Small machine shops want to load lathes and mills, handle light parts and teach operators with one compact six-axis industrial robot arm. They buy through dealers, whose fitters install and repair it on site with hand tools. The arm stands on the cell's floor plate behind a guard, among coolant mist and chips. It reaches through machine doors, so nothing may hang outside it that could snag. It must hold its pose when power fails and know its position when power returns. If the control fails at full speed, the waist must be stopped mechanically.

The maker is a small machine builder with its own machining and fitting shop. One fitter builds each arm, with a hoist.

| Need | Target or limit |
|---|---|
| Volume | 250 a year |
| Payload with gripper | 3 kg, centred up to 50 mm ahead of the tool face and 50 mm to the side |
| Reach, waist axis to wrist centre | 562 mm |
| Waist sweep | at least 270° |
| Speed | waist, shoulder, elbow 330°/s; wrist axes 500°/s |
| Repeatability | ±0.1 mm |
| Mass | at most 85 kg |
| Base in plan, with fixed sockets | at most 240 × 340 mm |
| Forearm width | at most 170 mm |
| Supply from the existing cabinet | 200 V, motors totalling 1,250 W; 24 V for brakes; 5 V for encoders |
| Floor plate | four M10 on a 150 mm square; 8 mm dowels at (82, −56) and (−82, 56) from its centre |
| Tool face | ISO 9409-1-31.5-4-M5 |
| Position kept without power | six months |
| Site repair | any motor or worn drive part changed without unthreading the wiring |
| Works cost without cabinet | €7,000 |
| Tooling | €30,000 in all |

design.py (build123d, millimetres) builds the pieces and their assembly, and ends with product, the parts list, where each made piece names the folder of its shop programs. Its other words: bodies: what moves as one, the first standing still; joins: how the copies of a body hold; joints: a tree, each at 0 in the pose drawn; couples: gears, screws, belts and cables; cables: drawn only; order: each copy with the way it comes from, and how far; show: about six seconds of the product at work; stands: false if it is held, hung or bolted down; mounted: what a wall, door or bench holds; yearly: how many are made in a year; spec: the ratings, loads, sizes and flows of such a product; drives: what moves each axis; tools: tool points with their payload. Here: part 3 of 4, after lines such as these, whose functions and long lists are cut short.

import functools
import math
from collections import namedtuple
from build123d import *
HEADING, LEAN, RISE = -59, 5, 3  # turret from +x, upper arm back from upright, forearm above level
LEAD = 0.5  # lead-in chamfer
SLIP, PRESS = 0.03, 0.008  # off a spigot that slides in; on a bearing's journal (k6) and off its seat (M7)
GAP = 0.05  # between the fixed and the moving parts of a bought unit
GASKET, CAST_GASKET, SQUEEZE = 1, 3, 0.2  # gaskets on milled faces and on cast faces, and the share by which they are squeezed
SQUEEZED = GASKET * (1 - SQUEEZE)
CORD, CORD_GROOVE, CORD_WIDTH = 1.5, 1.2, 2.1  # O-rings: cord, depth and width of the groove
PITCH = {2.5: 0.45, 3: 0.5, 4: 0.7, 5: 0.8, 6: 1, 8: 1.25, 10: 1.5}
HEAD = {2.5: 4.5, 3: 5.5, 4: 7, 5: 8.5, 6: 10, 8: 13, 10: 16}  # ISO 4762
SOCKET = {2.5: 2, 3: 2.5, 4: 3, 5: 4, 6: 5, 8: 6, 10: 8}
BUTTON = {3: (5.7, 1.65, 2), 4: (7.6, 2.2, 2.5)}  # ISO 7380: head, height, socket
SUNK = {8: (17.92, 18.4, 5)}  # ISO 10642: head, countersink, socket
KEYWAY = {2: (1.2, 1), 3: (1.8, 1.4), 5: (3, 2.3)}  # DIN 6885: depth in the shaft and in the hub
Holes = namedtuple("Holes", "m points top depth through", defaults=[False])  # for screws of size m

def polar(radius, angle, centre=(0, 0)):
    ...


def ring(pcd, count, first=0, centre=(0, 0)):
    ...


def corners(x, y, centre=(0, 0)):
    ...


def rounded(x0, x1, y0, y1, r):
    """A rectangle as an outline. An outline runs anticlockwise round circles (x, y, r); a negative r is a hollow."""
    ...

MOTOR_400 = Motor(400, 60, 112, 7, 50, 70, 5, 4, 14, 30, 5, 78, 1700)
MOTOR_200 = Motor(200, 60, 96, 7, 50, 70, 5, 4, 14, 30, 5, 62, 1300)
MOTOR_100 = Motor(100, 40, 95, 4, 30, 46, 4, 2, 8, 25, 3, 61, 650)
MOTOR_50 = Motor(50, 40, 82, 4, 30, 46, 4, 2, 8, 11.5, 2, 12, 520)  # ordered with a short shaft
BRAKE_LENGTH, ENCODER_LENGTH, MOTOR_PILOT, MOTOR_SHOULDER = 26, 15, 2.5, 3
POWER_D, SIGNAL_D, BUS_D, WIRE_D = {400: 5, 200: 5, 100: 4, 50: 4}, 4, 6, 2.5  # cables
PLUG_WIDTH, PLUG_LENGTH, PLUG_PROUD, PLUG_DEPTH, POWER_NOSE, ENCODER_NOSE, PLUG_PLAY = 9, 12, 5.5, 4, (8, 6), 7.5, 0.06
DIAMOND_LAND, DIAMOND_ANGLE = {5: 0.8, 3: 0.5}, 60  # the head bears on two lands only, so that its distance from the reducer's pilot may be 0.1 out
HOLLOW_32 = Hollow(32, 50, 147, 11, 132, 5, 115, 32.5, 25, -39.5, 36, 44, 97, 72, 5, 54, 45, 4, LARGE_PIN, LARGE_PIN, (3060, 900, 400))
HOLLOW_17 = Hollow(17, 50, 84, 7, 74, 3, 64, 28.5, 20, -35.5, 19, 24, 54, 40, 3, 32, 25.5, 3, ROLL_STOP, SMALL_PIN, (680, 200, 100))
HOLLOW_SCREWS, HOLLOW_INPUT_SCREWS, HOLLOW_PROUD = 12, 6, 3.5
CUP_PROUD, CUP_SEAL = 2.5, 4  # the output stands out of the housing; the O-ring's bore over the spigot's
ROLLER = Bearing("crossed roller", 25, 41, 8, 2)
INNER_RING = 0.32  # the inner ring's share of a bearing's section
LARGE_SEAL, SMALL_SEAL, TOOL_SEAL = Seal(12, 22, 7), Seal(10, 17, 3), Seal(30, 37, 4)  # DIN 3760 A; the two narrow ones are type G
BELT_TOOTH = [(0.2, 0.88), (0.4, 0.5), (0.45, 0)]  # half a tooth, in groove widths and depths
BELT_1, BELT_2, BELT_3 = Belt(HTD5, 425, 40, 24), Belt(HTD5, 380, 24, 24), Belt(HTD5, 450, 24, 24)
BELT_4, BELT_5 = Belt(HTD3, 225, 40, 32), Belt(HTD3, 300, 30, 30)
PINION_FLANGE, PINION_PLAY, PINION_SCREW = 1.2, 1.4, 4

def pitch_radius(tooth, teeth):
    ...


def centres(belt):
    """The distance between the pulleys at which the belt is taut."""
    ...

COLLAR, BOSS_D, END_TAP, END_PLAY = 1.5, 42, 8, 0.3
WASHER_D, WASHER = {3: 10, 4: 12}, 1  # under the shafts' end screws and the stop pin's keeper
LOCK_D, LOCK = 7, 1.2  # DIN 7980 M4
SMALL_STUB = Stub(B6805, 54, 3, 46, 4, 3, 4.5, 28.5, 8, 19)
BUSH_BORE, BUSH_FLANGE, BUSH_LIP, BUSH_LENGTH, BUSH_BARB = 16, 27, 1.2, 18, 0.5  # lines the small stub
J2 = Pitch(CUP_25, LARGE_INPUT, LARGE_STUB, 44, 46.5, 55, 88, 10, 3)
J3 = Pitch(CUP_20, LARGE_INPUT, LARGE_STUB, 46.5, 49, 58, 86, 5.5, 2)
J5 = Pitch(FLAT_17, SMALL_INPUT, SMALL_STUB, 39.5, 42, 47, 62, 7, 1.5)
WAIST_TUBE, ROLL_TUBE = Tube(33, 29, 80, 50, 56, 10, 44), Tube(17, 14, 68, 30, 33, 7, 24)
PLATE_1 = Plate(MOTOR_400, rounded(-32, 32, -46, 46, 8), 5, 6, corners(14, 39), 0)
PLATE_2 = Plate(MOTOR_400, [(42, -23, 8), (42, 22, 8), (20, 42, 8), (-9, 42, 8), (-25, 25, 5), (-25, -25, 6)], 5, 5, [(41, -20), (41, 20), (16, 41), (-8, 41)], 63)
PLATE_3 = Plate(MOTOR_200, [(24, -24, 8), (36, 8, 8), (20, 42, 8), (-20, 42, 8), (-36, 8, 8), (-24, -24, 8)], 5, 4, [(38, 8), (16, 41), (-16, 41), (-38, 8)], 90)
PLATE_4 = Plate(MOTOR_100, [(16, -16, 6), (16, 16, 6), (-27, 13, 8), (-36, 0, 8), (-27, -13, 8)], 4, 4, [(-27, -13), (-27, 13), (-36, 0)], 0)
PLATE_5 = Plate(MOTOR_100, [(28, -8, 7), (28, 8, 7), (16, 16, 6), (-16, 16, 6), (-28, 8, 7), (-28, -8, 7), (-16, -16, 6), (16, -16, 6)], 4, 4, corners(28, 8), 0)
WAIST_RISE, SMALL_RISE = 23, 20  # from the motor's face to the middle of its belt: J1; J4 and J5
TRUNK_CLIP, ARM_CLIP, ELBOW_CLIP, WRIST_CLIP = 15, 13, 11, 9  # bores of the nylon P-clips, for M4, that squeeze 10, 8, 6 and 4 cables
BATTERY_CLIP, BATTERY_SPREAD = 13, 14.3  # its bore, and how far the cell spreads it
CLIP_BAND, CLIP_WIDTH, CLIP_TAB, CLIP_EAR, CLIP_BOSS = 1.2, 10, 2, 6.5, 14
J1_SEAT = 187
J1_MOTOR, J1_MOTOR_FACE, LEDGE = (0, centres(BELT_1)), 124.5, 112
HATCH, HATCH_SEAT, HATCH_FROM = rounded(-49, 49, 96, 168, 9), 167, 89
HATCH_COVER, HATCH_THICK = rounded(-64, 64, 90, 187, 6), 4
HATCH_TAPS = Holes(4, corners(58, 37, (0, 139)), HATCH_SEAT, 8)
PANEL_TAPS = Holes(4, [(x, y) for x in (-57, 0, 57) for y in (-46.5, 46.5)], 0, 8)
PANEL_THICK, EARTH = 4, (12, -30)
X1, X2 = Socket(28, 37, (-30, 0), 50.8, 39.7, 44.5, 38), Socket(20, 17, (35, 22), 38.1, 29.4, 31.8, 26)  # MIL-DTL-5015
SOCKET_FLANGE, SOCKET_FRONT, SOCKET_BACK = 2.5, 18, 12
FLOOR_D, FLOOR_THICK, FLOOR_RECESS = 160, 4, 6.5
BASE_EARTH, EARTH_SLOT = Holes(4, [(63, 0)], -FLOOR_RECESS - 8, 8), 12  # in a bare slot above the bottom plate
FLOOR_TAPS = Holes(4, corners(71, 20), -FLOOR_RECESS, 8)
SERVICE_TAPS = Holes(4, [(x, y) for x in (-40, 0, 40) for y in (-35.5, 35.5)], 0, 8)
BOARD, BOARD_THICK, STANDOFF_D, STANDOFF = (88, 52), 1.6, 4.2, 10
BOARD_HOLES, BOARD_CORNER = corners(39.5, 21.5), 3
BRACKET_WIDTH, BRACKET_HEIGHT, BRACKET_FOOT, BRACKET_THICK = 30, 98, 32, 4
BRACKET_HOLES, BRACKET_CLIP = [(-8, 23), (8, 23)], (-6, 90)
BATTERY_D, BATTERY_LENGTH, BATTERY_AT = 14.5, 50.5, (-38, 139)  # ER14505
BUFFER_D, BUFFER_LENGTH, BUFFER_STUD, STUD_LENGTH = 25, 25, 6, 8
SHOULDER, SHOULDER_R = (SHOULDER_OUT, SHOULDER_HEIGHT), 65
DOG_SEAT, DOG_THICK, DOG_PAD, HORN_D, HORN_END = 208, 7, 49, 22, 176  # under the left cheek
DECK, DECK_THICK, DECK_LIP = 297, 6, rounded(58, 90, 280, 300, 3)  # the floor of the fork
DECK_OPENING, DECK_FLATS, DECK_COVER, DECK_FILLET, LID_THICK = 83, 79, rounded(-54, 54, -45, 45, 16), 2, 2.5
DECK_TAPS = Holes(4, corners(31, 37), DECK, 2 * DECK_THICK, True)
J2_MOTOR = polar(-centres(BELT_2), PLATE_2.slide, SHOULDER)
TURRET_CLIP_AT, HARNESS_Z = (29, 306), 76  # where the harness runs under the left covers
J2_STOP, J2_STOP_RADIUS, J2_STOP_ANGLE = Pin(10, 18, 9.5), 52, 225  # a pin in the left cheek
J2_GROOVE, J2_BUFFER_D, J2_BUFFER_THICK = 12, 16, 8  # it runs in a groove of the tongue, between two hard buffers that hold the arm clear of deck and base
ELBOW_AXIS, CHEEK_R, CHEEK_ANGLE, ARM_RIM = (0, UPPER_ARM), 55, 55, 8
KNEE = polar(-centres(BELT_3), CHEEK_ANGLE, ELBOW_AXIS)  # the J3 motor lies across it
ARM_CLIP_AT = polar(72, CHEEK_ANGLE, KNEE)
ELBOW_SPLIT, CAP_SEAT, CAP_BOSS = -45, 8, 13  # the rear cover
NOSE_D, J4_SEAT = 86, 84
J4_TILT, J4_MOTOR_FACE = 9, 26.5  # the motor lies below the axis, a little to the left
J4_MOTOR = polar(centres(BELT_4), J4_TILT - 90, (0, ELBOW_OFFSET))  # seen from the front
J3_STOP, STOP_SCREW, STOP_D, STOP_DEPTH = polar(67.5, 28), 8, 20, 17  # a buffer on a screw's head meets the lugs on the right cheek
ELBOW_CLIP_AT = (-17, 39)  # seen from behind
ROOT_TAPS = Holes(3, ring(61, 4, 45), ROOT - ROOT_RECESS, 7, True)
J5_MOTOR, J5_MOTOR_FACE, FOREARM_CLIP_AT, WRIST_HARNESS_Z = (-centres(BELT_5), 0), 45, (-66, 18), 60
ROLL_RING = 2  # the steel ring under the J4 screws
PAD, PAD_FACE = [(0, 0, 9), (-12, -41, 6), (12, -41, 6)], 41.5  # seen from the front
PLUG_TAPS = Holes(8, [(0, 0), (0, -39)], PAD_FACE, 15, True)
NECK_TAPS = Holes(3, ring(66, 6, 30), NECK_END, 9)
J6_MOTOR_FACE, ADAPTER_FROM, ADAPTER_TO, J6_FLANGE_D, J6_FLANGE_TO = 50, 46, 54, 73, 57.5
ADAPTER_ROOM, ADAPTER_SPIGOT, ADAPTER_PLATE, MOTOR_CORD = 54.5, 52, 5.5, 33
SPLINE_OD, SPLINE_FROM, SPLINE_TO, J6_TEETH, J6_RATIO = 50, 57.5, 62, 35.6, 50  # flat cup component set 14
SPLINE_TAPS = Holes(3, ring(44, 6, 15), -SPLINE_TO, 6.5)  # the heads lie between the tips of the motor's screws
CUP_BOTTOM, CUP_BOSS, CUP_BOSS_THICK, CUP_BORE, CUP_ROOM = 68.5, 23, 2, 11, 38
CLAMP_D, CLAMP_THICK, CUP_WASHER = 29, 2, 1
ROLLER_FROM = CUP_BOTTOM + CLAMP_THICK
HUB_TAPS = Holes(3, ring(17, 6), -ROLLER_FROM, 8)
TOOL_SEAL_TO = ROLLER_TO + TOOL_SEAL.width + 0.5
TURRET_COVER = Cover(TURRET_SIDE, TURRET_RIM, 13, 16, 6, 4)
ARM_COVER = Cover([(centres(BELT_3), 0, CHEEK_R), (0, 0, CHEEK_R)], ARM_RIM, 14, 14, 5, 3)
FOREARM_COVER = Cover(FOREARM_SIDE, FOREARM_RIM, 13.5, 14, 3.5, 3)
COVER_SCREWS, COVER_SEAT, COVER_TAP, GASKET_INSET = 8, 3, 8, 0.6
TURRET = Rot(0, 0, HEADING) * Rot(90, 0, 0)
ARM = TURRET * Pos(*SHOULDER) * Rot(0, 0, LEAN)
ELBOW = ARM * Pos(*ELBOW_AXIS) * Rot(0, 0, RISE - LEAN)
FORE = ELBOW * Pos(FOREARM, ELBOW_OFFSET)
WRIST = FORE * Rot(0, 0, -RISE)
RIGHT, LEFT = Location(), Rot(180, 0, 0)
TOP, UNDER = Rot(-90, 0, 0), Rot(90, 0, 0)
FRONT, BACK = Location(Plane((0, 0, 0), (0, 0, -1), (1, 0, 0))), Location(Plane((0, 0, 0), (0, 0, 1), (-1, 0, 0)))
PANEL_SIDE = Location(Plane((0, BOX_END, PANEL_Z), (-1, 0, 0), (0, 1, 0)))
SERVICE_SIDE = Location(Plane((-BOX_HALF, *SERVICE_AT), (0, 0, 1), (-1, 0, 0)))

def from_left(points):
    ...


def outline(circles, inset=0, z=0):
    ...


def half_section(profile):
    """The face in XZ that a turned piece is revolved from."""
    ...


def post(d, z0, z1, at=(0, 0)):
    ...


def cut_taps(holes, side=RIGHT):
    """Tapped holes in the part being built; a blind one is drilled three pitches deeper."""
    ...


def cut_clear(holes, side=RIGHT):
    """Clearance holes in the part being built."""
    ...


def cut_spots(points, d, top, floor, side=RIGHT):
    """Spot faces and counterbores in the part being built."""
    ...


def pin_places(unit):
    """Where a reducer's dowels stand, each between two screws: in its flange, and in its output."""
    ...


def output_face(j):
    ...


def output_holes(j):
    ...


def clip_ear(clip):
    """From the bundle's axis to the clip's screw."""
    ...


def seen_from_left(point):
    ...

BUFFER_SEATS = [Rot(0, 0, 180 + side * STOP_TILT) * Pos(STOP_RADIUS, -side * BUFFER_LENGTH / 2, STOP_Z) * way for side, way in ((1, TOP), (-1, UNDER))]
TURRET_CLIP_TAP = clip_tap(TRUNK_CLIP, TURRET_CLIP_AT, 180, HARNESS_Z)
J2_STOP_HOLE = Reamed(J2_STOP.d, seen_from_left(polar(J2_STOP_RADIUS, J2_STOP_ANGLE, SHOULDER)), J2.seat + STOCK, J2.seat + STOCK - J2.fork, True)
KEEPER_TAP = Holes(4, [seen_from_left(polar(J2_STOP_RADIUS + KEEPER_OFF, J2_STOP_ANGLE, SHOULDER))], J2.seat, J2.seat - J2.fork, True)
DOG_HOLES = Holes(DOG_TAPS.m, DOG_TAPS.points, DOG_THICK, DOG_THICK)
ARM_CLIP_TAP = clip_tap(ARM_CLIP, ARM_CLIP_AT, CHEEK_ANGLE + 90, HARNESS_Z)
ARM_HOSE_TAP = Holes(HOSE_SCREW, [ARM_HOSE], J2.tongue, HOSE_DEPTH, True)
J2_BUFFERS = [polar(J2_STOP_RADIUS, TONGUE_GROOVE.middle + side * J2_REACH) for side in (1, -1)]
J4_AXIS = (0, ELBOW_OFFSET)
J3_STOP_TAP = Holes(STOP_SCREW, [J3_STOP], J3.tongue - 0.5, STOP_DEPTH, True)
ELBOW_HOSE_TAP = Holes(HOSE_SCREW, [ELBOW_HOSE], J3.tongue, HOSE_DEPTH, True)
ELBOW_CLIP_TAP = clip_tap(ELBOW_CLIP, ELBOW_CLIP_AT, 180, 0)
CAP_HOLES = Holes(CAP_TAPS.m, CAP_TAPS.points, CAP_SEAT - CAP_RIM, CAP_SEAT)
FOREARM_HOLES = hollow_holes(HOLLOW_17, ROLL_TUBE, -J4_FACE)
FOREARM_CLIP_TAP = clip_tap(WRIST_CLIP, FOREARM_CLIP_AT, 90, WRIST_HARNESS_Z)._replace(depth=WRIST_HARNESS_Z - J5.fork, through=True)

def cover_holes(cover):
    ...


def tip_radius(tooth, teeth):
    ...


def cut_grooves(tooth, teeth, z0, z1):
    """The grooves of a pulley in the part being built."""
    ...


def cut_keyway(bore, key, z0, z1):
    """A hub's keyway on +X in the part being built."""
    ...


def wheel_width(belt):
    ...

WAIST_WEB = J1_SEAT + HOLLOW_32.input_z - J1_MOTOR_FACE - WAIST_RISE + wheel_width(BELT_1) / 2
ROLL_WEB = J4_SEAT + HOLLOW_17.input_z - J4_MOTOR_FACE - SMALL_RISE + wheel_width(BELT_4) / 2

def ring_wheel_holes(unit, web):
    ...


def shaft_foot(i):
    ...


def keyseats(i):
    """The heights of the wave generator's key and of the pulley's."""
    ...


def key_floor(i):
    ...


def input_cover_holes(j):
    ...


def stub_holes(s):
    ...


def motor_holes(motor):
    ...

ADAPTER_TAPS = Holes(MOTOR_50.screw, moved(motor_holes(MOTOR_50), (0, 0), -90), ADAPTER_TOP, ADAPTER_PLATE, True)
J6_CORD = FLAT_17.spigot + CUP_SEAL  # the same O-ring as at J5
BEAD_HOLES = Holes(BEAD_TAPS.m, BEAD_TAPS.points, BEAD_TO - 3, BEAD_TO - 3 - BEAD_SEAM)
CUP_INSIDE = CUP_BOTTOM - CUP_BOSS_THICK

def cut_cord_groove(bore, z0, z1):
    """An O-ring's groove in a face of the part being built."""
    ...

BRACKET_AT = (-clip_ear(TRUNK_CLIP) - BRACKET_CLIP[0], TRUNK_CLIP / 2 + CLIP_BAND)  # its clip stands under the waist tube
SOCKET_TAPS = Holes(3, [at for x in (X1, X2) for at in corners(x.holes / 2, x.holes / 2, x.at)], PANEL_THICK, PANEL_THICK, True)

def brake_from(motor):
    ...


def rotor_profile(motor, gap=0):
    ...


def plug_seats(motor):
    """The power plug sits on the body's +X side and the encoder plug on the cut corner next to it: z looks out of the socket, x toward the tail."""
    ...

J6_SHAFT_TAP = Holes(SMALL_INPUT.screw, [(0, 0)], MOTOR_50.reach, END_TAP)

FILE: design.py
def motor_encoder(motor):
    r, top = 0.375 * motor.frame, ENCODER_LENGTH - motor.length
    with BuildPart() as encoder:
        revolve(half_section([(0, -motor.length), (r, -motor.length, -2), (r, top), (0, top)]), Axis.Z)
        revolve(half_section(rotor_profile(motor, GAP)), Axis.Z, mode=Mode.SUBTRACT)
    return encoder.part


# ================================================================ bought: reducers
def mesh_radius(unit):
    return unit.size * 2.54 / 2


def hollow_output_taps(u):
    return Holes(u.out_screw, ring(u.out_pcd, HOLLOW_SCREWS, 15), u.out_z, 2.3 * u.out_screw)


def hollow_input_taps(u):
    return Holes(u.input_screw, ring(u.input_pcd, HOLLOW_INPUT_SCREWS), -u.input_z, 2.3 * u.input_screw)


def race(radius, z, gap):
    """The crossed rollers between a unit's housing and its output, from below."""
    return [(radius + gap, z - 2 - gap), (radius + 2 + 2 * gap, z), (radius + gap, z + 2 + gap)]


def hollow_housing(u):
    body, top, floor, mesh = (u.body - SLIP) / 2, u.out_z - HOLLOW_PROUD, 7 - u.depth, mesh_radius(u) + GAP
    inside = [(u.input / 2 + GAP, -u.depth), (u.input / 2 + GAP, floor), (mesh, floor), (mesh, u.flange - 3.5), (u.out / 2 + GAP, u.flange - 3.5), *race(u.out / 2, u.flange + 2, GAP), (u.out / 2 + GAP, top)]
    with BuildPart() as housing:
        revolve(half_section([(body, -u.depth, LEAD), (body, 0), (u.od / 2, 0), (u.od / 2, u.flange), (body, u.flange), (body, top), *inside[::-1]]), Axis.Z)
        cut_clear(Holes(u.screw, ring(u.pcd, HOLLOW_SCREWS, 15), u.flange, u.flange))
        cut_spots(pin_places(u)[:1], u.pin.d, u.flange, 0)
    return housing.part


def hollow_output(u):
    out, under, mesh = (u.out - SLIP) / 2, u.flange - 3, mesh_radius(u) - GAP
    with BuildPart() as output:
        revolve(half_section([(mesh - 0.6, 8 - u.depth), (mesh, 8 - u.depth), (mesh, under), (out, under), *race(out, u.flange + 2, 0), (out, u.out_z, LEAD),
                              (u.shaft / 2 + GAP, u.out_z), (u.shaft / 2 + GAP, under), (mesh - 0.6, under)]), Axis.Z)
        cut_taps(hollow_output_taps(u))
        cut_spots(pin_places(u)[1:], u.out_pin.d, u.out_z, u.out_z - u.out_pin.out - 1)
    return output.part


def hollow_input(u):
    flange, cam, floor = (u.input - SLIP) / 2, mesh_radius(u) - 0.6 - 2 * GAP, 8 - u.depth
    with BuildPart() as shaft:
        revolve(half_section([(u.bore / 2, u.input_z), (flange, u.input_z, LEAD), (flange, floor), (cam, floor), (cam, floor + 9), (u.shaft / 2, floor + 9),
                              (u.shaft / 2, u.out_z - 1), (u.bore / 2, u.out_z - 1)]), Axis.Z)
        cut_taps(hollow_input_taps(u), LEFT)
    return shaft.part


def cup_output_taps(u):
    return Holes(u.out_screw, ring(u.out_pcd, u.out_screws), u.reach, u.disc, True)


def cup_housing(j):
    u, recess = j.unit, j.unit.flange - j.input.spigot - 0.2
    pilot, end, floor, mesh = (u.pilot - SLIP) / 2, CUP_PROUD - u.reach, u.disc - u.reach + 0.5, mesh_radius(u) + GAP
    inside = [(u.out / 2 + GAP, end), *race(u.out / 2, floor - 3, GAP), (u.out / 2 + GAP, floor), (mesh, floor), (mesh, recess), (u.spigot / 2, recess), (u.spigot / 2, u.flange)]
    with BuildPart() as housing:
        revolve(half_section([(pilot, end, LEAD), (pilot, 0), (u.od / 2, 0), (u.od / 2, u.flange), *inside[::-1]]), Axis.Z)
        cut_cord_groove(u.spigot + CUP_SEAL, u.flange - CORD_GROOVE, u.flange)
        cut_clear(Holes(u.screw, ring(u.pcd, u.screws), u.flange, u.flange))
        cut_spots(pin_places(u)[:1], u.pin.d, u.pin.length - u.pin.out, 0)
    return housing.part


def cup_output(j):
    """The output disc with the flexspline's cup, and the boss in which the input shaft's tail bearing slides."""
    u, i = j.unit, j.input
    out, floor, mesh, rim = (u.out - SLIP) / 2, u.disc - u.reach, mesh_radius(u) - GAP, u.flange - i.spigot - COLLAR
    bore, boss, top, seat = (i.tail.od + PRESS) / 2, i.tail.od / 2 + 3, u.flange + i.hub, u.flange + i.hub - i.tail.width
    with BuildPart() as output:
        revolve(half_section([(0, -u.reach), (out, -u.reach, LEAD), *race(out, floor - 2.5, 0), (out, floor), (mesh, floor), (mesh, rim), (mesh - 0.6, rim), (mesh - 0.6, floor), (boss, floor),
                              (boss, top), (bore, top, 0.3), (bore, seat), (bore - 1, seat), (bore - 1, seat - 1), (0, seat - 1)]), Axis.Z)
        cut_taps(cup_output_taps(u), LEFT)
        cut_spots(pin_places(u)[1:], u.out_pin.d, u.out_pin.length - u.out_pin.out - u.reach, -u.reach)
    return output.part


def wave_generator(mesh, bore, key, hub_from, hub_to, cam_from, cam_to):
    with BuildPart() as cam:
        add([post(bore + 6, hub_from, hub_to), post(2 * (mesh - 0.6 - 2 * GAP), cam_from, cam_to)])
        add(post(bore, hub_from, hub_to), mode=Mode.SUBTRACT)
        cut_keyway(bore, key, hub_from, hub_to)
    return cam.part


def cup_wave_generator(j):
    i, top = j.input, -j.input.spigot - COLLAR
    return wave_generator(mesh_radius(j.unit), i.seat, i.key, i.hub + 1, top, top - 0.4 * j.unit.size, top)


def j6_wave_generator():
    return wave_generator(J6_TEETH / 2, MOTOR_50.shaft, MOTOR_50.key, J6_MOTOR_FACE + MOTOR_SHOULDER, SPLINE_TO, SPLINE_FROM, SPLINE_TO)


def j6_circular_spline():
    with BuildPart() as spline:
        add(post(SPLINE_OD - SLIP, SPLINE_FROM, SPLINE_TO))
        add(post(J6_TEETH + 2 * GAP, SPLINE_FROM, SPLINE_TO), mode=Mode.SUBTRACT)
        cut_clear(Holes(SPLINE_TAPS.m, SPLINE_TAPS.points, SPLINE_TO, SPLINE_TO - SPLINE_FROM))
    return spline.part


def j6_flexspline():
    mesh, floor = J6_TEETH / 2 - GAP, CUP_BOTTOM - 1
    with BuildPart() as cup:
        revolve(half_section([(mesh - 0.6, SPLINE_FROM), (mesh, SPLINE_FROM), (mesh, floor), (CUP_BOSS / 2, floor), (CUP_BOSS / 2, CUP_BOTTOM), (CUP_BORE / 2, CUP_BOTTOM),
                              (CUP_BORE / 2, CUP_INSIDE), (CUP_BOSS / 2, CUP_INSIDE), (CUP_BOSS / 2, floor - 0.6), (mesh - 0.6, floor - 0.6)]), Axis.Z)
        cut_clear(Holes(HUB_TAPS.m, HUB_TAPS.points, CUP_BOTTOM, CUP_BOSS_THICK))
    return cup.part


# ================================================================ bought: belts, bearings, seals and small parts
def belt_run(belt):
    """The pitch radii of wheel and pinion, the slope of a straight run, and its length."""
    a, b = pitch_radius(belt.tooth, belt.wheel), pitch_radius(belt.tooth, belt.pinion)
    slope = math.asin((a - b) / centres(belt))
    return a, b, slope, centres(belt) * math.cos(slope)


def on_belt(belt, s, h):
    """The point s along the pitch line, clockwise from the top of the wheel, and h outside it. The pinion lies on +X."""
    a, b, slope, run = belt_run(belt)
    top, wrap, pinion = math.pi / 2 - slope, b * (math.pi - 2 * slope), (centres(belt), 0)
    if s < run:
        return polar(s, -math.degrees(slope), polar(a + h, math.degrees(top)))
    if s < run + wrap:
        return polar(b + h, math.degrees(top - (s - run) / b), pinion)
    if s < 2 * run + wrap:
        return polar(run + wrap - s, math.degrees(slope), polar(b + h, -math.degrees(top), pinion))
    return polar(a + h, math.degrees(-top - (s - 2 * run - wrap) / a))


def meshed(belt):
    """The turns of wheel and pinion at which their grooves take the belt's teeth."""
    _, b, slope, run = belt_run(belt)
    return 90 - math.degrees(slope) + 180 / belt.wheel, 90 - math.degrees(slope + (belt.tooth.pitch / 2 - run) / b)


def toothed_belt(belt):
    t, (a, b, _, _) = belt.tooth, belt_run(belt)
    half = [(u * t.groove, -t.over - depth * t.deep) for u, depth in BELT_TOOTH]
    tooth = [(-u, h) for u, h in half[::-1]] + half
    with BuildPart() as band:
        with BuildSketch():
            add(outline([(0, 0, a + t.back), (centres(belt), 0, b + t.back)]))
            Polygon(*[on_belt(belt, (k + 0.5) * t.pitch + u, h) for k in range(belt.length // t.pitch) for u, h in tooth][::-1], align=None, mode=Mode.SUBTRACT)
        extrude(amount=t.width / 2, both=True)
    return band.part


def pinion_set_screw(belt, motor):
    """The set screw over the key: from the key's top, to the hub's outside, at its height from the belt's middle."""
    height = -(belt.tooth.width + PINION_PLAY) / 2 - PINION_FLANGE - PINION_SCREW
    return motor.shaft / 2 - KEYWAY[motor.key][0] + motor.key, motor.shaft / 2 + 7, height


def pinion(n):
    """The flanged motor pulley of joint n; z = 0 is the middle of the belt. Its hub stands on the shaft's shoulder, which lines it up with the reducer's pulley."""
    belt, rise, plate, *_ = BELTS[n]
    motor, half, tip = plate.motor, (belt.tooth.width + PINION_PLAY) / 2, tip_radius(belt.tooth, belt.pinion)
    top, foot, (_, hub, height) = half + PINION_FLANGE, MOTOR_SHOULDER - rise, pinion_set_screw(belt, motor)
    with BuildPart() as pulley:
        revolve(half_section([(motor.shaft / 2, foot, 0.3), (hub, foot), (hub, -top), (tip + 2.5, -top), (tip + 2.5, -half), (tip, -half),
                              (tip, half), (tip + 2.5, half), (tip + 2.5, top), (motor.shaft / 2, top)]), Axis.Z)
        cut_grooves(belt.tooth, belt.pinion, -half, half)
        cut_keyway(motor.shaft, motor.key, foot, top)
        add(FRONT * post(PINION_SCREW, 0, hub + 1, (-height, 0)), mode=Mode.SUBTRACT)
    return pulley.part


def bearing_ring(b, outer):
    split = (b.d + INNER_RING * (b.od - b.d)) / 2 + outer * (GAP if b.ridge else 0.25)
    seat, middle = (b.od if outer else b.d) / 2, b.width / 2
    track = [(split, middle - b.ridge), (split + b.ridge, middle), (split, middle + b.ridge)] if b.ridge else []
    with BuildPart() as part:
        revolve(half_section([(seat, 0, 0.3), (split, 0), *track, (split, b.width), (seat, b.width, 0.3)]), Axis.Z)
    return part.part


SEAL_SECTION = [(0.3, 0), (1, 0, 0.3), (1, 1, 0.3), (0.75, 1), (0.75, 0.3), (0.45, 0.3), (0.5, 0.9), (0.3, 0.9), (0, 0.75), (0, 0.7), (0.3, 0.3)]  # in shares of its height and width


def shaft_seal(s):
    """z = 0 is the air side; the rubber case is 0.2 over its bore."""
    height = (s.od + 0.2 - s.d) / 2
    with BuildPart() as seal:
        revolve(half_section([(s.d / 2 + r * height, z * s.width, *edge) for r, z, *edge in SEAL_SECTION]), Axis.Z)
    return seal.part


def dowel(p):
    with BuildPart() as pin:
        revolve(half_section([(0, 0), (p.d / 2, 0, p.d / 10), (p.d / 2, p.length, p.d / 10), (0, p.length)]), Axis.Z)
    return pin.part


def diamond_pin(p):
    """A round shank, and a head that is a slip fit and is relieved on both sides along X."""
    shank, head, land, slope = p.length - p.out, (p.d - SLIP) / 2, DIAMOND_LAND[p.d], math.tan(math.radians(DIAMOND_ANGLE / 2))
    tip = math.sqrt(head**2 - (land / 2) ** 2) + land / 2 / slope
    with BuildPart() as pin:
        revolve(half_section([(0, 0), (p.d / 2, 0, p.d / 10), (p.d / 2, shank), (head, shank), (head, p.length, p.d / 10), (0, p.length)]), Axis.Z)
        with BuildSketch(Plane.XY.offset(shank)):
            Circle(p.d)
            Polygon((tip * slope, 0), (0, tip), (-tip * slope, 0), (0, -tip), align=None, mode=Mode.SUBTRACT)
        extrude(amount=p.out, mode=Mode.SUBTRACT)
    return pin.part


def cable_bush():
    """z = 0 is the underside of its flange; four barbed legs snap out behind the stub."""
    r0, r1, tip = BUSH_BORE / 2, SMALL_STUB.bore / 2 - 0.05, -BUSH_LENGTH - 2.5
    with BuildPart() as bush:
        revolve(half_section([(r0, tip, -0.5), (r1 - 0.4, tip), (r1 + BUSH_BARB, -BUSH_LENGTH), (r1, -BUSH_LENGTH), (r1, 0), (BUSH_FLANGE / 2, 0), (BUSH_FLANGE / 2, BUSH_LIP, 0.4), (r0, BUSH_LIP, -2.5)]), Axis.Z)
        with BuildSketch(Plane.XY.offset(tip)):
            for angle in (45, -45):
                Rectangle(BUSH_FLANGE, 2, rotation=angle)
        extrude(amount=BUSH_LENGTH - 3, mode=Mode.SUBTRACT)
    return bush.part


def o_ring(bore):
    with BuildPart() as cord:
        Torus((bore + CORD) / 2, CORD / 2)
    return cord.part


def sleeve(bore, d, length):
    with BuildPart() as part:
        with BuildSketch():
            Circle(d / 2)
            Circle(bore / 2, mode=Mode.SUBTRACT)
        extrude(amount=length)
    return part.part


def p_clip(bore):
    """It lies on z = 0 round a bundle along Y; the ear points along +X."""
    outside, ear = bore / 2 + CLIP_BAND, clip_ear(bore)
    with BuildPart() as clip:
        with BuildSketch(Plane.XZ):
            Rectangle(ear + CLIP_WIDTH / 2, CLIP_TAB, align=(Align.MIN, Align.MIN))
            with Locations((0, outside)):
                Circle(outside)
                Circle(bore / 2, mode=Mode.SUBTRACT)
        extrude(amount=CLIP_WIDTH / 2, both=True)
        cut_clear(Holes(4, [(ear, 0)], CLIP_TAB, CLIP_TAB))
    return clip.part


def receptacle(x):
    """A square-flange socket with its key and pins; z = 0 is the panel's outer face."""
    pins = [(0, 0), *[at for k in (1, 2, 3) for at in ring(k * x.shell / 4.6, 6 * k)]] if x.pins > 20 else ring(0.3 * x.shell, 6) + ring(0.6 * x.shell, x.pins - 6)
    with BuildPart() as socket:
        extrude(outline(rounded(-x.flange / 2, x.flange / 2, -x.flange / 2, x.flange / 2, 4)), SOCKET_FLANGE)
        add([post(x.shell, 0, SOCKET_FRONT), post(x.back, -SOCKET_BACK, 0)])
        add(post(x.shell - 5, 4, SOCKET_FRONT), mode=Mode.SUBTRACT)
        add([post(2.5, 4, SOCKET_FRONT - 1, (0, x.shell / 2 - 2.5)), *[post(1.6, 4, 11, at) for at in pins]])
        cut_clear(Holes(SOCKET_TAPS.m, corners(x.holes / 2, x.holes / 2), SOCKET_FLANGE, SOCKET_FLANGE))
    return socket.part


TERMINAL_THICK, TERMINAL_LENGTH, TERMINAL_BARREL = 0.8, 14, 4


def ring_terminal():
    with BuildPart() as terminal:
        extrude(outline([(0, 0, 4.25), (TERMINAL_LENGTH - 4, 0, 1.8)]), TERMINAL_THICK)
        add(FRONT * post(TERMINAL_BARREL, TERMINAL_LENGTH - 6, TERMINAL_LENGTH, (-TERMINAL_BARREL / 2 - 0.1, 0)))
        cut_clear(Holes(4, [(0, 0)], TERMINAL_THICK, TERMINAL_THICK))
    return terminal.part


def battery():
    with BuildPart() as cell:
        Cylinder(BATTERY_D / 2, BATTERY_LENGTH)
        fillet(cell.edges().filter_by(GeomType.CIRCLE), 0.8)
    return cell.part


def stop_buffer():
    """A ring that is stretched over the stop screw's head."""
    r0, r1 = HEAD[STOP_SCREW] / 2 - 0.3, STOP_D / 2
    with BuildPart() as buffer:
        revolve(half_section([(r0, 0), (r1, 0), (r1, STOP_SCREW, -1.5), (r0, STOP_SCREW)]), Axis.Z)
    return buffer.part


def waist_buffer():
    """z = 0 is its seat; the stud points down."""
    r, stud = BUFFER_D / 2, BUFFER_STUD / 2
    with BuildPart() as buffer:
        revolve(half_section([(0, -STUD_LENGTH), (stud, -STUD_LENGTH, 0.6), (stud, 0), (r, 0), (r, BUFFER_LENGTH, -1.5), (0, BUFFER_LENGTH)]), Axis.Z)
    return buffer.part


def shoulder_buffer():
    """A disc that is 0.2 over its pocket."""
    with BuildPart() as buffer:
        Cylinder(J2_BUFFER_D / 2 + 0.1, J2_BUFFER_THICK, align=(Align.CENTER, Align.CENTER, Align.MIN))
        chamfer(buffer.edges().filter_by(GeomType.CIRCLE), LEAD)
    return buffer.part

def screw(name):
    """A cap screw (ISO4762), button screw (ISO7380), countersunk screw (ISO10642) or set screw (ISO4026) by its name."""
    standard, size = name.split(" M")
    m, length = map(float, size.split("x"))
    neck = 0
    if standard == "ISO4762":
        top, socket, head = m, SOCKET[m], [(HEAD[m] / 2, 0), (HEAD[m] / 2, m, m / 10)]
    elif standard == "ISO7380":
        d, top, socket = BUTTON[m]
        head = [(d / 2, 0), (d / 2, 0.2 * top), (0.4 * d, 0.65 * top), (0.25 * d, top)]
    elif standard == "ISO10642":
        d, _, socket = SUNK[m]
        top, neck, head = 0, (m - d) / 2, [(d / 2, 0)]
    else:
        top, socket, head = 0, m / 2, []
    with BuildPart() as part:
        revolve(half_section([(0, -length), (m / 2, -length, 0.6 * PITCH[m]), (m / 2, neck), *head, (0, top)]), Axis.Z)
        with BuildSketch(Plane.XY.offset(top)):
            RegularPolygon(socket / 2, 6, major_radius=False)
        extrude(amount=-0.55 * (top or socket), mode=Mode.SUBTRACT)
    return part.part


# ================================================================ where each copy sits, on which body, and when it goes in
PLACED, BODIES, JOINS, ORDER, COUPLES, SERVOS = {}, {}, [], [], [], {}
LINKS = ["base", "turret", "upper arm", "elbow", "forearm", "wrist", "flange"]
SCREW_KINDS = {"Cap screw": "ISO4762", "Button screw": "ISO7380", "Countersunk screw": "ISO10642", "Set screw": "ISO4026"}
CLEAR_OFF = 300  # how far off a piece is picked up

# Each joint's frame stands on the seat of its reducer, but J6's at the wrist centre; each motor's on its mounting face
AXES = {1: Pos(0, 0, J1_SEAT), 2: TURRET * Pos(*SHOULDER, J2.seat), 3: ARM * Pos(*ELBOW_AXIS, J3.seat),
        4: ELBOW * FRONT * Pos(*J4_AXIS, J4_SEAT), 5: FORE * Pos(0, 0, J5.seat), 6: WRIST * UNDER}
MOTORS = {1: (MOTOR_400, Pos(*J1_MOTOR, J1_MOTOR_FACE) * Rot(0, 0, -90)),
          2: (MOTOR_400, TURRET * Pos(*J2_MOTOR, J2.seat)),
          3: (MOTOR_200, ARM * Pos(*KNEE, J3.seat) * Rot(0, 0, CHEEK_ANGLE - 90)),
          4: (MOTOR_100, ELBOW * FRONT * Pos(*J4_MOTOR, J4_MOTOR_FACE) * Rot(0, 0, J4_TILT + 90)),
          5: (MOTOR_100, FORE * Pos(*J5_MOTOR, J5_MOTOR_FACE) * Rot(0, 0, 180)),
          6: (MOTOR_50, AXES[6] * Pos(0, 0, J6_MOTOR_FACE) * Rot(0, 0, -90))}


def large_rise(j):
    return j.unit.flange + j.input.wheel_to - wheel_width(BELT_2) / 2


# The belt, its height over the motor's face, and the motor's plate and pulley
BELTS = {1: (BELT_1, WAIST_RISE, PLATE_1, "Waist motor plate", "Waist motor pulley 5M 24T"),
         2: (BELT_2, large_rise(J2), PLATE_2, "Shoulder motor plate", "Motor pulley 5M 24T"),
         3: (BELT_3, large_rise(J3), PLATE_3, "Elbow motor plate", "Motor pulley 5M 24T"),
         4: (BELT_4, SMALL_RISE, PLATE_4, "Roll motor plate", "Motor pulley 3M 32T"),
         5: (BELT_5, SMALL_RISE, PLATE_5, "Small motor plate", "Motor pulley 3M 30T")}


def numbers(vector, digits=2):
    return [round(v, digits) for v in vector]


def spot(frame, x=0, y=0, z=0):
    return (frame * Pos(x, y, z)).position


def belt_frame(n):
    """At the middle of the belt on the reducer's axis, with X toward the motor."""
    motor = (AXES[n].inverse() * MOTORS[n][1]).position
    return AXES[n] * Pos(0, 0, motor.Z + BELTS[n][1]) * Rot(0, 0, math.degrees(math.atan2(motor.Y, motor.X)))


def wheel_frame(n, z):
    """On the reducer's axis at a height over its seat, turned so that the pulley meshes with the belt."""
    return Location(Plane(spot(AXES[n], z=z), (belt_frame(n) * Rot(0, 0, meshed(BELTS[n][0])[0])).x_axis.direction, AXES[n].z_axis.direction))


def place(piece, body, *places):
    """Sets copies of a piece on a body and gives their names."""
    known = PLACED.setdefault(piece, [])
    names = [f"{piece}-{len(known) + k + 1}" for k in range(len(places))]
    known += places
    BODIES.setdefault(body, []).extend(names)
    return names


def put(steps, copies, side, travel=CLEAR_OFF):
    """The copies come in from the side that a frame's z looks to."""
    steps.append({"put": copies, "from": numbers(side.z_axis.direction, 5), "travel": travel} if steps else {"put": copies})
    return copies


def fit(steps, piece, body, at, side=RIGHT):
    return put(steps, place(piece, body, at), at * side)[0]


def fit_group(steps, name, group, side):
    ORDER.append({"group": name, "steps": group})
    put(steps, ["@" + name], side)


def drive_screws(steps, piece, body, side, points, z, travel=CLEAR_OFF):
    return put(steps, place(piece, body, *[side * Pos(x, y, z) for x, y in points]), side, travel)


def press(a, b):
    JOINS.append([a, b, "press"])


def press_pin(steps, pin, body, at, holder):
    """at is the pin's inner end, and its z looks out of the hole."""
    press(fit(steps, f"{pin.kind} {pin.d}x{pin.length}", body, at), holder)


def radial(at, z):
    """A frame at a point, whose X looks away from the joint's axis."""
    return Pos(*at, z) * Rot(0, 0, math.degrees(math.atan2(at[1], at[0])))


def fit_bearing(steps, b, at, side, shaft, shaft_body, housing, housing_body):
    """Without a housing to press it into, the outer ring is a sliding fit."""
    inner, outer = place(f"Inner ring {b.name}", shaft_body, at) + place(f"Outer ring {b.name}", housing_body, at)
    put(steps, [inner, outer], at * side)
    press(inner, shaft)
    if housing:
        press(outer, housing)


def fit_clip(steps, piece, body, side, at, angle, z, screw_piece="Cap screw M4x6"):
    """A P-clip round a bundle at a point, with its ear along the angle."""
    frame, bore = side * Pos(*at, z) * Rot(0, 0, angle), CLIPS[piece]
    fit(steps, piece, body, frame)
    drive_screws(steps, screw_piece, body, frame, [(clip_ear(bore), 0)], CLIP_TAB)


CLIPS = {"Trunk clip": TRUNK_CLIP, "Arm clip": ARM_CLIP, "Elbow clip": ELBOW_CLIP, "Wrist clip": WRIST_CLIP, "Battery clip": BATTERY_SPREAD}


def on_gasket(seat, thick):
    return seat * Pos(0, 0, thick * (1 - SQUEEZE))


def fit_gasket(piece, body, seat, thick=GASKET):
    fit(ORDER, piece, body, seat * Pos(0, 0, -thick * SQUEEZE / 2))
    return on_gasket(seat, thick)


def fit_earth(steps, at, screw_piece):
    fit(steps, "Earth terminal", "base", at)
    fit(steps, "Lock washer", "base", at * Pos(0, 0, TERMINAL_THICK))
    drive_screws(steps, screw_piece, "base", at, [(0, 0)], TERMINAL_THICK + LOCK)


def fit_side_covers(body, frame, j, cover, gasket, right, left):
    holes, size = cover_holes(cover).points, f"Cap screw M{cover.screw}x10"
    seat = fit_gasket(gasket, body, frame * Pos(0, 0, j.rim))
    fit(ORDER, right, body, seat)
    drive_screws(ORDER, size, body, seat, holes, COVER_SEAT)
    seat = frame * LEFT * Pos(0, 0, j.rim + SQUEEZED)
    fit(ORDER, gasket, body, frame * Pos(0, 0, -j.rim - (SQUEEZED + GASKET) / 2), LEFT)
    fit(ORDER, left, body, seat)
    drive_screws(ORDER, size, body, seat, from_left(holes), COVER_SEAT)


def motor_group(n, shaft):
    """A motor on the bench; shaft is the frame of its rotor."""
    (motor, at), body, group = MOTORS[n], LINKS[n - 1], []
    stator, brake, encoder = [place(f"{part} {motor.watts} W", body, at)[0] for part in ("Stator", "Brake", "Encoder")]
    rotor = place(f"Rotor {motor.watts} W", f"J{n} rotor", shaft)[0]
    put(group, [stator, brake, encoder, rotor], at)
    SERVOS[n] = [stator, rotor]
    return group, stator if -motor.plug > brake_from(motor) else brake


def fit_plugs(steps, n, holder, *way_in):
    """The plugs come on their cables and latch into their sockets. way_in leads from just off a socket to the open, in the motor's frame."""
    motor, at = MOTORS[n]
    for piece, seat in zip(("Power plug", "Encoder plug"), plug_seats(motor)):
        (plug,) = place(piece, LINKS[n - 1], at * seat)
        moves = [(at * seat).z_axis.direction * (PLUG_DEPTH + 0.2), *[spot(at, *move) - at.position for move in way_in]]
        steps.append({"put": [plug], "path": [numbers(move, 4) for move in moves]})
        JOINS.append([plug, holder, "snap"])


def fit_belt_drive(n, wheel_copy, plate_screw, side=RIGHT, plugs_from=((0, 0, -100),)):
    """Motor, plate and pulley go in as one. With the belt on, the motor is pulled along its slots by a spring balance and screwed down."""
    (motor, at), (belt, rise, plate, plate_piece, pulley), body, rotor = MOTORS[n], BELTS[n], LINKS[n - 1], f"J{n} rotor"
    middle = belt_frame(n) * Pos(centres(belt), 0) * Rot(0, 0, meshed(belt)[1])
    group, sockets = motor_group(n, middle * Pos(0, 0, -rise))
    fit(group, plate_piece, body, at)
    drive_screws(group, "Cap screw M5x12" if motor.screw == 5 else "Cap screw M4x8", body, at * LEFT, from_left(motor_holes(motor)), motor.flange)
    pinion_copy = fit(group, pulley, rotor, middle)
    key_top, _, height = pinion_set_screw(belt, motor)
    drive_screws(group, "Set screw M4x4", rotor, middle * Pos(0, 0, height) * FRONT, [(0, 0)], key_top + PINION_SCREW)
    fit_group(ORDER, f"J{n} motor", group, at * side)
    belt_copy = place(f"J{n} belt", body, belt_frame(n))
    ORDER.append({"put": belt_copy, "in_place": "wound"})  # the endless belt is laid round the motor's pulley and pushed onto the reducer's, which has no flanges
    if side is RIGHT:
        drive_screws(ORDER, plate_screw, body, at, plate.points, plate.thick)
    else:
        drive_screws(ORDER, plate_screw, body, at * LEFT, from_left(plate.points), 0)
    fit_plugs(ORDER, n, sockets, *plugs_from)
    COUPLES.append({"follows": rotor, "drive": f"J{n} input", "between": [pinion_copy, wheel_copy], "belt": belt_copy[0]})


def fit_hollow_unit(n, unit, turn, pulley, web, pulley_screw, flange_screw):
    """The reducer of J1 or J4 with its pulley; turn is that of the output."""
    group, seat, shaft = [], AXES[n], f"J{n} input"
    parts = place(f"J{n} reducer housing", LINKS[n - 1], seat) + place(f"J{n} flexspline", LINKS[n], seat * Rot(0, 0, turn)) + place(f"J{n} wave generator", shaft, wheel_frame(n, 0))
    put(group, parts, seat)
    press_pin(group, unit.pin, LINKS[n - 1], seat * radial(pin_places(unit)[0], unit.pin.length - unit.pin.out) * LEFT, parts[0])
    wheel_copy = fit(group, pulley, shaft, wheel_frame(n, unit.input_z), LEFT)
    drive_screws(group, pulley_screw, shaft, wheel_frame(n, unit.input_z) * LEFT, ring_wheel_holes(unit, web).points, web)
    fit_group(ORDER, f"J{n} reducer", group, seat)
    drive_screws(ORDER, flange_screw, LINKS[n - 1], seat, ring(unit.pcd, HOLLOW_SCREWS, 15), unit.flange)
    COUPLES.append({"follows": shaft, "drive": f"J{n}", "ratio": -unit.ratio, "between": [parts[2], parts[1]], "unit": True})
    return wheel_copy


def fit_end_screw(steps, m, body, at):
    fit(steps, f"End washer M{m}", body, at)
    drive_screws(steps, f"Button screw M{m}x8", body, at, [(0, 0)], WASHER)


def fit_pitch_joint(n, j, inner, size, name, screws):
    """Reducer, input shaft and stub of J2, J3 or J5. inner is the frame of the link that lies in the fork."""
    u, i, s, seat = j.unit, j.input, j.stub, AXES[n]
    fork, link, shaft, (output_screw, flange_screw, stub_screw) = LINKS[n - 1], LINKS[n], f"J{n} input", screws
    top, spun, far = seat * Pos(0, 0, u.flange), wheel_frame(n, u.flange), seat * LEFT * Pos(0, 0, 2 * j.seat)

    group, turned_seat, (flange_pin, output_pin) = [], inner * Pos(0, 0, j.seat), pin_places(u)
    housing, output = put(group, place(f"J{n} reducer housing", fork, seat) + place(f"J{n} flexspline", link, turned_seat), seat)
    press_pin(group, u.pin, fork, seat * radial(flange_pin, u.pin.length - u.pin.out) * LEFT, housing)
    press_pin(group, u.out_pin, link, turned_seat * radial(output_pin, u.out_pin.length - u.out_pin.out - u.reach) * LEFT, output)
    fit_group(ORDER, f"J{n} reducer", group, seat)
    fit(ORDER, f"O-ring {u.spigot + CUP_SEAL}", fork, top * Pos(0, 0, -CORD_GROOVE / 2))

    group, key = [], f"Key {i.key}x{i.key_length}"  # each bearing is pressed by the ring that is tight, with the other one backed
    cover, (spindle,) = fit(group, f"{name} input cover", fork, top), place(f"{size} input shaft", shaft, spun)
    fit_bearing(group, i.main, spun * Pos(0, 0, -i.spigot), LEFT, spindle, shaft, cover, fork)
    put(group, [spindle], spun * LEFT)
    put(group, place(key, shaft, spun * Pos(key_floor(i), 0, keyseats(i)[0])), spun * FRONT)
    cam = fit(group, f"J{n} wave generator", shaft, spun, LEFT)
    press(cam, spindle)
    fit_bearing(group, i.tail, spun * Pos(0, 0, shaft_foot(i)), LEFT, spindle, shaft, None, link)
    press(fit(group, f"Shaft seal {i.seal.d}", fork, top * Pos(0, 0, i.boss) * LEFT, LEFT), cover)
    put(group, place(key, shaft, spun * Pos(key_floor(i), 0, keyseats(i)[1])), spun * FRONT)
    wheel_copy = fit(group, f"{size} pulley", shaft, spun)
    fit_end_screw(group, i.screw, shaft, spun * Pos(0, 0, i.wheel_to - i.sink))
    fit_group(ORDER, f"J{n} input", group, seat)
    drive_screws(ORDER, flange_screw, fork, top, input_cover_holes(j).points, i.rim)

    web = inner * LEFT * Pos(0, 0, j.web - output_face(j))
    fit(ORDER, f"{name} clamp ring", link, web)
    drive_screws(ORDER, output_screw, link, web, output_holes(j).points, j.ring)

    group = []
    stub_copy = fit(group, f"{size} stub", fork, far)
    fit_bearing(group, s.bearing, far * Pos(0, 0, -s.journal - s.bearing.width), LEFT, stub_copy, fork, None, link)
    fit_group(ORDER, f"J{n} stub", group, far)
    drive_screws(ORDER, stub_screw, fork, far, stub_holes(s).points, s.thick)
    COUPLES.append({"follows": shaft, "drive": f"J{n}", "ratio": -u.ratio, "between": [cam, output], "unit": True})
    return wheel_copy


def fit_roll_link(n, piece, frame, tube_piece, unit, turn):
    """The turret or the forearm, with its dowel and cable tube, onto the output of a hollow unit; gives the bench's steps and the output's face."""
    group, face = [], AXES[n] * Pos(0, 0, unit.out_z) * Rot(0, 0, turn)
    link, pin = fit(group, piece, LINKS[n], frame), unit.out_pin
    # The dowel is pressed into the bare link and slides into the output, so that no press bears on the unit's crossed rollers
    press_pin(group, pin, LINKS[n], face * radial(pin_places(unit)[1], pin.length - pin.out) * LEFT, link)
    press(fit(group, tube_piece, LINKS[n], face, LEFT), link)
    fit_group(ORDER, piece, group, face)
    return group, face


# ---------------------------------------------------------------- base and J1
FLOOR = Location()
BOTTOM = Pos(0, 0, FLOOR_RECESS - FLOOR_THICK) * Rot(0, 0, 180)  # the clip's screw looks toward the connector panel
PANEL_SEAT, SERVICE_SEAT = on_gasket(PANEL_SIDE, CAST_GASKET), on_gasket(SERVICE_SIDE, CAST_GASKET)
STANDOFFS = SERVICE_SEAT * Pos(0, 0, PANEL_THICK) * Rot(0, 180, 0)
BOARD_SEAT = STANDOFFS * Pos(0, 0, STANDOFF)
PANEL_TERMINAL = PANEL_SEAT * Pos(*EARTH) * Rot(0, 180, 0)
BASE_TERMINAL = LEFT * Pos(*BASE_EARTH.points[0], BASE_EARTH.top) * Rot(0, 0, 180)
BATTERY = Pos(*BATTERY_AT, HATCH_SEAT + SQUEEZED - BATTERY_SPREAD / 2 - CLIP_BAND) * TOP


def build_base():
    fit(ORDER, "Base", "base", FLOOR)
    for seat in BUFFER_SEATS:
        fit(ORDER, "Waist buffer", "base", seat)
    wheel_copy = fit_hollow_unit(1, HOLLOW_32, HEADING, "Waist pulley", WAIST_WEB, "Cap screw M4x12", "Cap screw M5x20")
    fit_belt_drive(1, wheel_copy, "Cap screw M6x16", plugs_from=[(90, 0, 0), (0, 0, -100)])
    fit_earth(ORDER, BASE_TERMINAL, "Cap screw M4x8")


def close_base():
    group, bracket = [], BOTTOM * Pos(*BRACKET_AT, FLOOR_THICK)
    fit(group, "Bottom plate", "base", BOTTOM)
    fit(group, "Cable bracket", "base", bracket)
    drive_screws(group, "Cap screw M4x8", "base", bracket, BRACKET_HOLES, BRACKET_THICK)
    fit_clip(group, "Trunk clip", "base", bracket * UNDER, (-BRACKET_AT[0], BRACKET_CLIP[1]), 180, 0)
    fit_group(ORDER, "bottom plate", group, LEFT)
    drive_screws(ORDER, "Button screw M4x10", "base", BOTTOM * LEFT, FLOOR_TAPS.points, 0)

    group = []
    fit(group, "Connector panel", "base", fit_gasket("Panel gasket", "base", PANEL_SIDE, CAST_GASKET))
    fit(group, "Power socket", "base", PANEL_SEAT * Pos(*X1.at, PANEL_THICK))
    fit(group, "Encoder socket", "base", PANEL_SEAT * Pos(*X2.at, PANEL_THICK))
    drive_screws(group, "Cap screw M3x6", "base", PANEL_SEAT, SOCKET_TAPS.points, PANEL_THICK + SOCKET_FLANGE)
    fit_earth(group, PANEL_TERMINAL, "Cap screw M4x6")
    fit_group(ORDER, "connector panel", group, PANEL_SIDE)
    drive_screws(ORDER, "Button screw M4x12", "base", PANEL_SEAT, PANEL_TAPS.points, PANEL_THICK)

    group = []
    cover = fit(group, "Service cover", "base", fit_gasket("Service gasket", "base", SERVICE_SIDE, CAST_GASKET))
    for standoff in put(group, place("Standoff", "base", *[STANDOFFS * Pos(*at) for at in BOARD_HOLES]), SERVICE_SIDE):
        press(standoff, cover)  # self-clinching; their hexagon heads are left out
    fit(group, "Encoder board", "base", BOARD_SEAT)
    drive_screws(group, "Button screw M3x8", "base", BOARD_SEAT, BOARD_HOLES, BOARD_THICK)
    fit_group(ORDER, "service cover", group, SERVICE_SIDE)
    drive_screws(ORDER, "Button screw M4x12", "base", SERVICE_SEAT, SERVICE_TAPS.points, PANEL_THICK)

    group, hatch = [], fit_gasket("Hatch gasket", "base", Pos(0, 0, HATCH_SEAT))
    fit(group, "Hatch cover", "base", hatch)
    fit_clip(group, "Battery clip", "base", hatch * LEFT, seen_from_left(BATTERY_AT), 0, 0)
    JOINS.append([fit(group, "Battery", "base", BATTERY), "Battery clip-1", "clamp"])
    ORDER.extend([{"group": "hatch", "steps": group}, {"put": ["@hatch"], "path": [[0, 0, 25], [0, CLEAR_OFF, 0]]}])  # it slides in under the turret
    drive_screws(ORDER, "Button screw M4x10", "base", hatch, HATCH_TAPS.points, HATCH_THICK, CLEAR_OFF / 2)


# ---------------------------------------------------------------- turret, upper arm and J2
def fit_harness_clip(piece, body, frame, at, angle, tap):
    fit_clip(ORDER, piece, body, frame * LEFT, seen_from_left(at), -angle, tap.top, "Cap screw M4x8")


def fit_hose_plug(steps, body, frame, tap):
    drive_screws(steps, "Set screw M8x8", body, frame, tap.points, tap.top - 0.5)


def build_shoulder():
    (bench, face), dog = fit_roll_link(1, "Turret", TURRET, "Waist tube", HOLLOW_32, HEADING), TURRET * UNDER * Pos(0, 0, -DOG_SEAT)
    fit(bench, "Stop dog", "turret", dog)
    head, countersink, _ = SUNK[DOG_HOLES.m]
    drive_screws(bench, "Countersunk screw M8x20", "turret", dog, DOG_HOLES.points, DOG_THICK - (countersink - head) / 2)
    drive_screws(ORDER, "Cap screw M5x20", "turret", face, hollow_output_taps(HOLLOW_32).points, WAIST_TUBE.web)
    deck = fit_gasket("Deck gasket", "turret", TURRET * TOP * Pos(0, 0, DECK), CAST_GASKET)
    fit(ORDER, "Deck cover", "turret", deck)
    drive_screws(ORDER, "Button screw M4x10", "turret", deck, DECK_TAPS.points, LID_THICK)

    group = []
    arm = fit(group, "Upper arm", "upper arm", ARM)
    for at in J2_BUFFERS:
        press(fit(group, "Shoulder buffer", "upper arm", ARM * LEFT * Pos(*at, J2.tongue - J2_BUFFER_THICK)), arm)
    fit_hose_plug(group, "upper arm", ARM, ARM_HOSE_TAP)
    fit_group(ORDER, "upper arm", group, ARM * TOP)
    fit_belt_drive(2, fit_pitch_joint(2, J2, ARM, "Large", "Shoulder", ("Cap screw M8x25", "Cap screw M5x22", "Cap screw M4x12")), "Cap screw M5x12")
    press_pin(ORDER, J2_STOP, "turret", TURRET * LEFT * Pos(*J2_STOP_HOLE.at, J2.fork - J2_STOP.out), "Turret-1")
    fit_end_screw(ORDER, KEEPER_TAP.m, "turret", TURRET * LEFT * Pos(*KEEPER_TAP.points[0], KEEPER_TAP.top))
    fit_harness_clip("Trunk clip", "turret", TURRET, TURRET_CLIP_AT, 180, TURRET_CLIP_TAP)


# ---------------------------------------------------------------- elbow housing, J3 and J4
def build_elbow():
    group = []
    fit(group, "Elbow housing", "elbow", ELBOW)
    fit_hose_plug(group, "elbow", ELBOW, ELBOW_HOSE_TAP)
    fit_group(ORDER, "elbow housing", group, ELBOW * TOP)
    fit_belt_drive(3, fit_pitch_joint(3, J3, ELBOW, "Large", "Elbow", ("Cap screw M6x18", "Cap screw M5x22", "Cap screw M4x12")), "Cap screw M4x12")
    fit_harness_clip("Arm clip", "upper arm", ARM, ARM_CLIP_AT, CHEEK_ANGLE + 90, ARM_CLIP_TAP)
    (stop_screw,) = drive_screws(ORDER, "Cap screw M8x12", "elbow", ELBOW, J3_STOP_TAP.points, J3_STOP_TAP.top)
    press(fit(ORDER, "Stop buffer", "elbow", ELBOW * Pos(*J3_STOP, J3.tongue)), stop_screw)
    fit_belt_drive(4, fit_hollow_unit(4, HOLLOW_17, 0, "Roll pulley", ROLL_WEB, "Cap screw M3x12", "Cap screw M3x12"), "Cap screw M4x12", LEFT)
    fit_clip(ORDER, "Elbow clip", "elbow", ELBOW * BACK, ELBOW_CLIP_AT, 180, ELBOW_CLIP_TAP.top, "Cap screw M4x8")


# ---------------------------------------------------------------- forearm, wrist body and J5
def build_forearm():
    web = fit_roll_link(4, "Forearm", FORE, "Roll tube", HOLLOW_17, 0)[1] * Pos(0, 0, ROLL_TUBE.web)
    fit(ORDER, "Roll clamp ring", "forearm", web)
    drive_screws(ORDER, "Cap screw M3x14", "forearm", web, FOREARM_HOLES.points, ROLL_RING)
    cap = fit_gasket("Root gasket", "forearm", FORE * FRONT * Pos(0, 0, ROOT_TAPS.top), CAST_GASKET)
    fit(ORDER, "Root cap", "forearm", cap)
    drive_screws(ORDER, "Button screw M3x10", "forearm", cap, ROOT_TAPS.points, LID_THICK)
    fit(ORDER, "Wrist body", "wrist", WRIST, FRONT)
    fit_belt_drive(5, fit_pitch_joint(5, J5, WRIST, "Small", "Wrist", ("Cap screw M4x16", "Cap screw M3x16", "Cap screw M3x8")), "Cap screw M4x10")
    JOINS.append([fit(ORDER, "Cable bush", "forearm", FORE * LEFT * Pos(0, 0, J5.seat + SMALL_STUB.thick)), "Small stub-1", "snap"])
    fit_harness_clip("Wrist clip", "forearm", FORE, FOREARM_CLIP_AT, 90, FOREARM_CLIP_TAP)
    drive_screws(ORDER, "Set screw M8x5", "wrist", WRIST * FRONT, PLUG_TAPS.points, PAD_FACE - 0.5)  # blanking plugs


# ---------------------------------------------------------------- J6
def build_tool_end():
    at, group = AXES[6], []
    housing, flange = fit(group, "J6 housing", "wrist", at), place("Tool flange", "flange", at)[0]
    fit_bearing(group, ROLLER, at * Pos(0, 0, ROLLER_FROM), RIGHT, flange, "flange", housing, "wrist")
    cap = []
    press(fit(cap, "Bearing cap", "wrist", at), fit(cap, f"Shaft seal {TOOL_SEAL.d}", "wrist", at * Pos(0, 0, TOOL_SEAL_TO) * LEFT))
    fit_group(group, "bearing cap", cap, at)
    drive_screws(group, "Cap screw M2.5x10", "wrist", at, BEAD_HOLES.points, BEAD_HOLES.top)
    put(group, [flange], at)
    fit(group, "Clamp disc", "flange", at * Pos(0, 0, CUP_BOTTOM), LEFT)
    cup = fit(group, "J6 flexspline", "flange", at, LEFT)
    fit(group, "Cup washer", "flange", at * Pos(0, 0, CUP_INSIDE - CUP_WASHER), LEFT)
    drive_screws(group, "Cap screw M3x12", "flange", at * LEFT, HUB_TAPS.points, CUP_WASHER - CUP_INSIDE)
    fit(group, "J6 circular spline", "wrist", at, LEFT)
    drive_screws(group, "Button screw M3x10", "wrist", at * LEFT, from_left(SPLINE_TAPS.points), -SPLINE_FROM)
    fit(group, f"O-ring {J6_CORD}", "wrist", at * Pos(0, 0, ADAPTER_TO + CORD_GROOVE / 2), LEFT)

    motor, sockets = motor_group(6, at * Pos(0, 0, J6_MOTOR_FACE))
    fit(motor, f"O-ring {MOTOR_CORD}", "wrist", at * Pos(0, 0, J6_MOTOR_FACE + CORD_GROOVE / 2))
    fit(motor, "J6 adapter", "wrist", at)
    drive_screws(motor, "Cap screw M4x10", "wrist", at * LEFT, from_left(ADAPTER_TAPS.points), MOTOR_50.flange - J6_MOTOR_FACE)
    cam = fit(motor, "J6 wave generator", "J6 rotor", at)
    fit_end_screw(motor, J6_SHAFT_TAP.m, "J6 rotor", at * Pos(0, 0, SPLINE_TO))
    fit_plugs(motor, 6, sockets, (0, 0, -100))  # the leads hang out of the wrist's neck, and are drawn back into their loop as the unit goes in
    motor.append({"put": place("Cable tie", "wrist", MOTORS[6][1]), "in_place": "tied"})
    JOINS.append(["Cable tie-1", sockets, "tie"])
    fit_group(group, "J6 motor", motor, at * LEFT)
    fit_group(ORDER, "J6", group, at)
    drive_screws(ORDER, "Cap screw M3x16", "wrist", at, NECK_TAPS.points, J6_FLANGE_TO)
    COUPLES.append({"follows": "J6 rotor", "drive": "J6", "ratio": -J6_RATIO, "between": [cam, cup], "unit": True})


# ---------------------------------------------------------------- covers, once the harness is threaded
def close_covers():
    fit_side_covers("turret", TURRET, J2, TURRET_COVER, "Turret gasket", "Right turret cover", "Left turret cover")
    fit_side_covers("upper arm", ARM * Pos(*KNEE) * Rot(0, 0, CHEEK_ANGLE), J3, ARM_COVER, "Arm gasket", "Arm cover", "Arm cover")
    fit_side_covers("forearm", FORE, J5, FOREARM_COVER, "Forearm gasket", "Forearm cover", "Forearm cover")
    fit_gasket("Elbow gasket", "elbow", ELBOW * BACK * Pos(0, 0, -ELBOW_SPLIT))
    fit(ORDER, "Elbow cover", "elbow", ELBOW, BACK)
    drive_screws(ORDER, "Cap screw M4x16", "elbow", ELBOW * BACK, CAP_HOLES.points, CAP_HOLES.top)


build_base()
build_shoulder()
build_elbow()
build_forearm()
build_tool_end()
close_base()
close_covers()

# ================================================================ harness
# The bundle twists on the axis of each joint. A clip grips it on both sides of the joint, and a motor's two cables leave it only past their link's clip.
Station = namedtuple("Station", "body at way across")
TRUNK_BEND, BRANCH_BEND, SMALL_BEND, LEAD_BEND = 24, 17.5, 13.5, 3.4  # the last in cable diameters
CABLE_D = [d for motor, _ in MOTORS.values() for d in (POWER_D[motor.watts], SIGNAL_D)]
# On its way to each motor: the loose bundle's diameter, and the side of it on which that motor's cables lie
BUNDLES = {2: (16, -27), 3: (13, -115), 4: (12, -140), 5: (10, 50), 6: (2 * SIGNAL_D + 0.2, 135)}


def start(body, side):
    return Station(body, side.position, side.z_axis.direction, side.x_axis.direction)


def run(first, body, bend, *points):
    """The stations along straight lines from a station through points, with round bends; the last point is the end."""
    stations, way, across = [], first.way, first.across
    for at, following in zip(points, points[1:]):
        onward = (following - at).normalized()
        angle, axis = way.get_angle(onward), Axis((0, 0, 0), way.cross(onward))
        entry, inward = at - way * bend * math.tan(math.radians(angle / 2)), axis.direction.cross(way) * bend
        stations += [Station(body, entry + inward - inward.rotate(axis, turn), way.rotate(axis, turn), across.rotate(axis, turn)) for turn in ((0, angle / 2, angle) if angle > 50 else (0, angle))]
        way, across = onward, stations[-1].across
    return [*stations, Station(body, points[-1], way, across)]


def lane_place(n, k):
    """Where cable k lies in the bundle on its way to motor n: round the outside, or in the middle if it goes furthest."""
    (d, side), sizes, k = BUNDLES[n], CABLE_D[2 * n - 2:], k - 2 * n + 2
    inner = max(0, len(sizes) // 2 - 3)
    outer = sizes[:len(sizes) - inner]
    if k >= len(outer):
        return polar((inner - 1) * SIGNAL_D / 2, side + 180 * k)
    return polar((d - sizes[k]) / 2, side - 360 * (sum(outer[:k]) + (sizes[k] - sizes[0] - sizes[1]) / 2) / sum(outer))


def lane(stations, first, last):
    """One cable's stations in a bundle; on the longest straight it crosses from its first place to its last."""
    straight = max(range(1, len(stations)), key=lambda k: (stations[k].at - stations[k - 1].at).length)
    places = [first] * straight + [last] * (len(stations) - straight)
    return [s._replace(at=s.at + s.across * a + s.way.cross(s.across) * b) for s, (a, b) in zip(stations, places)]


def ahead(station, length):
    return station.at + station.way * length


def cable(d, finish, stations):
    apart = [s for s, following in zip(stations, stations[1:]) if (following.at - s.at).length > 1] + stations[-1:]
    return {"d": d, "finish": finish, "through": [[s.body, numbers(s.at), numbers(s.way, 4)] for s in apart]}
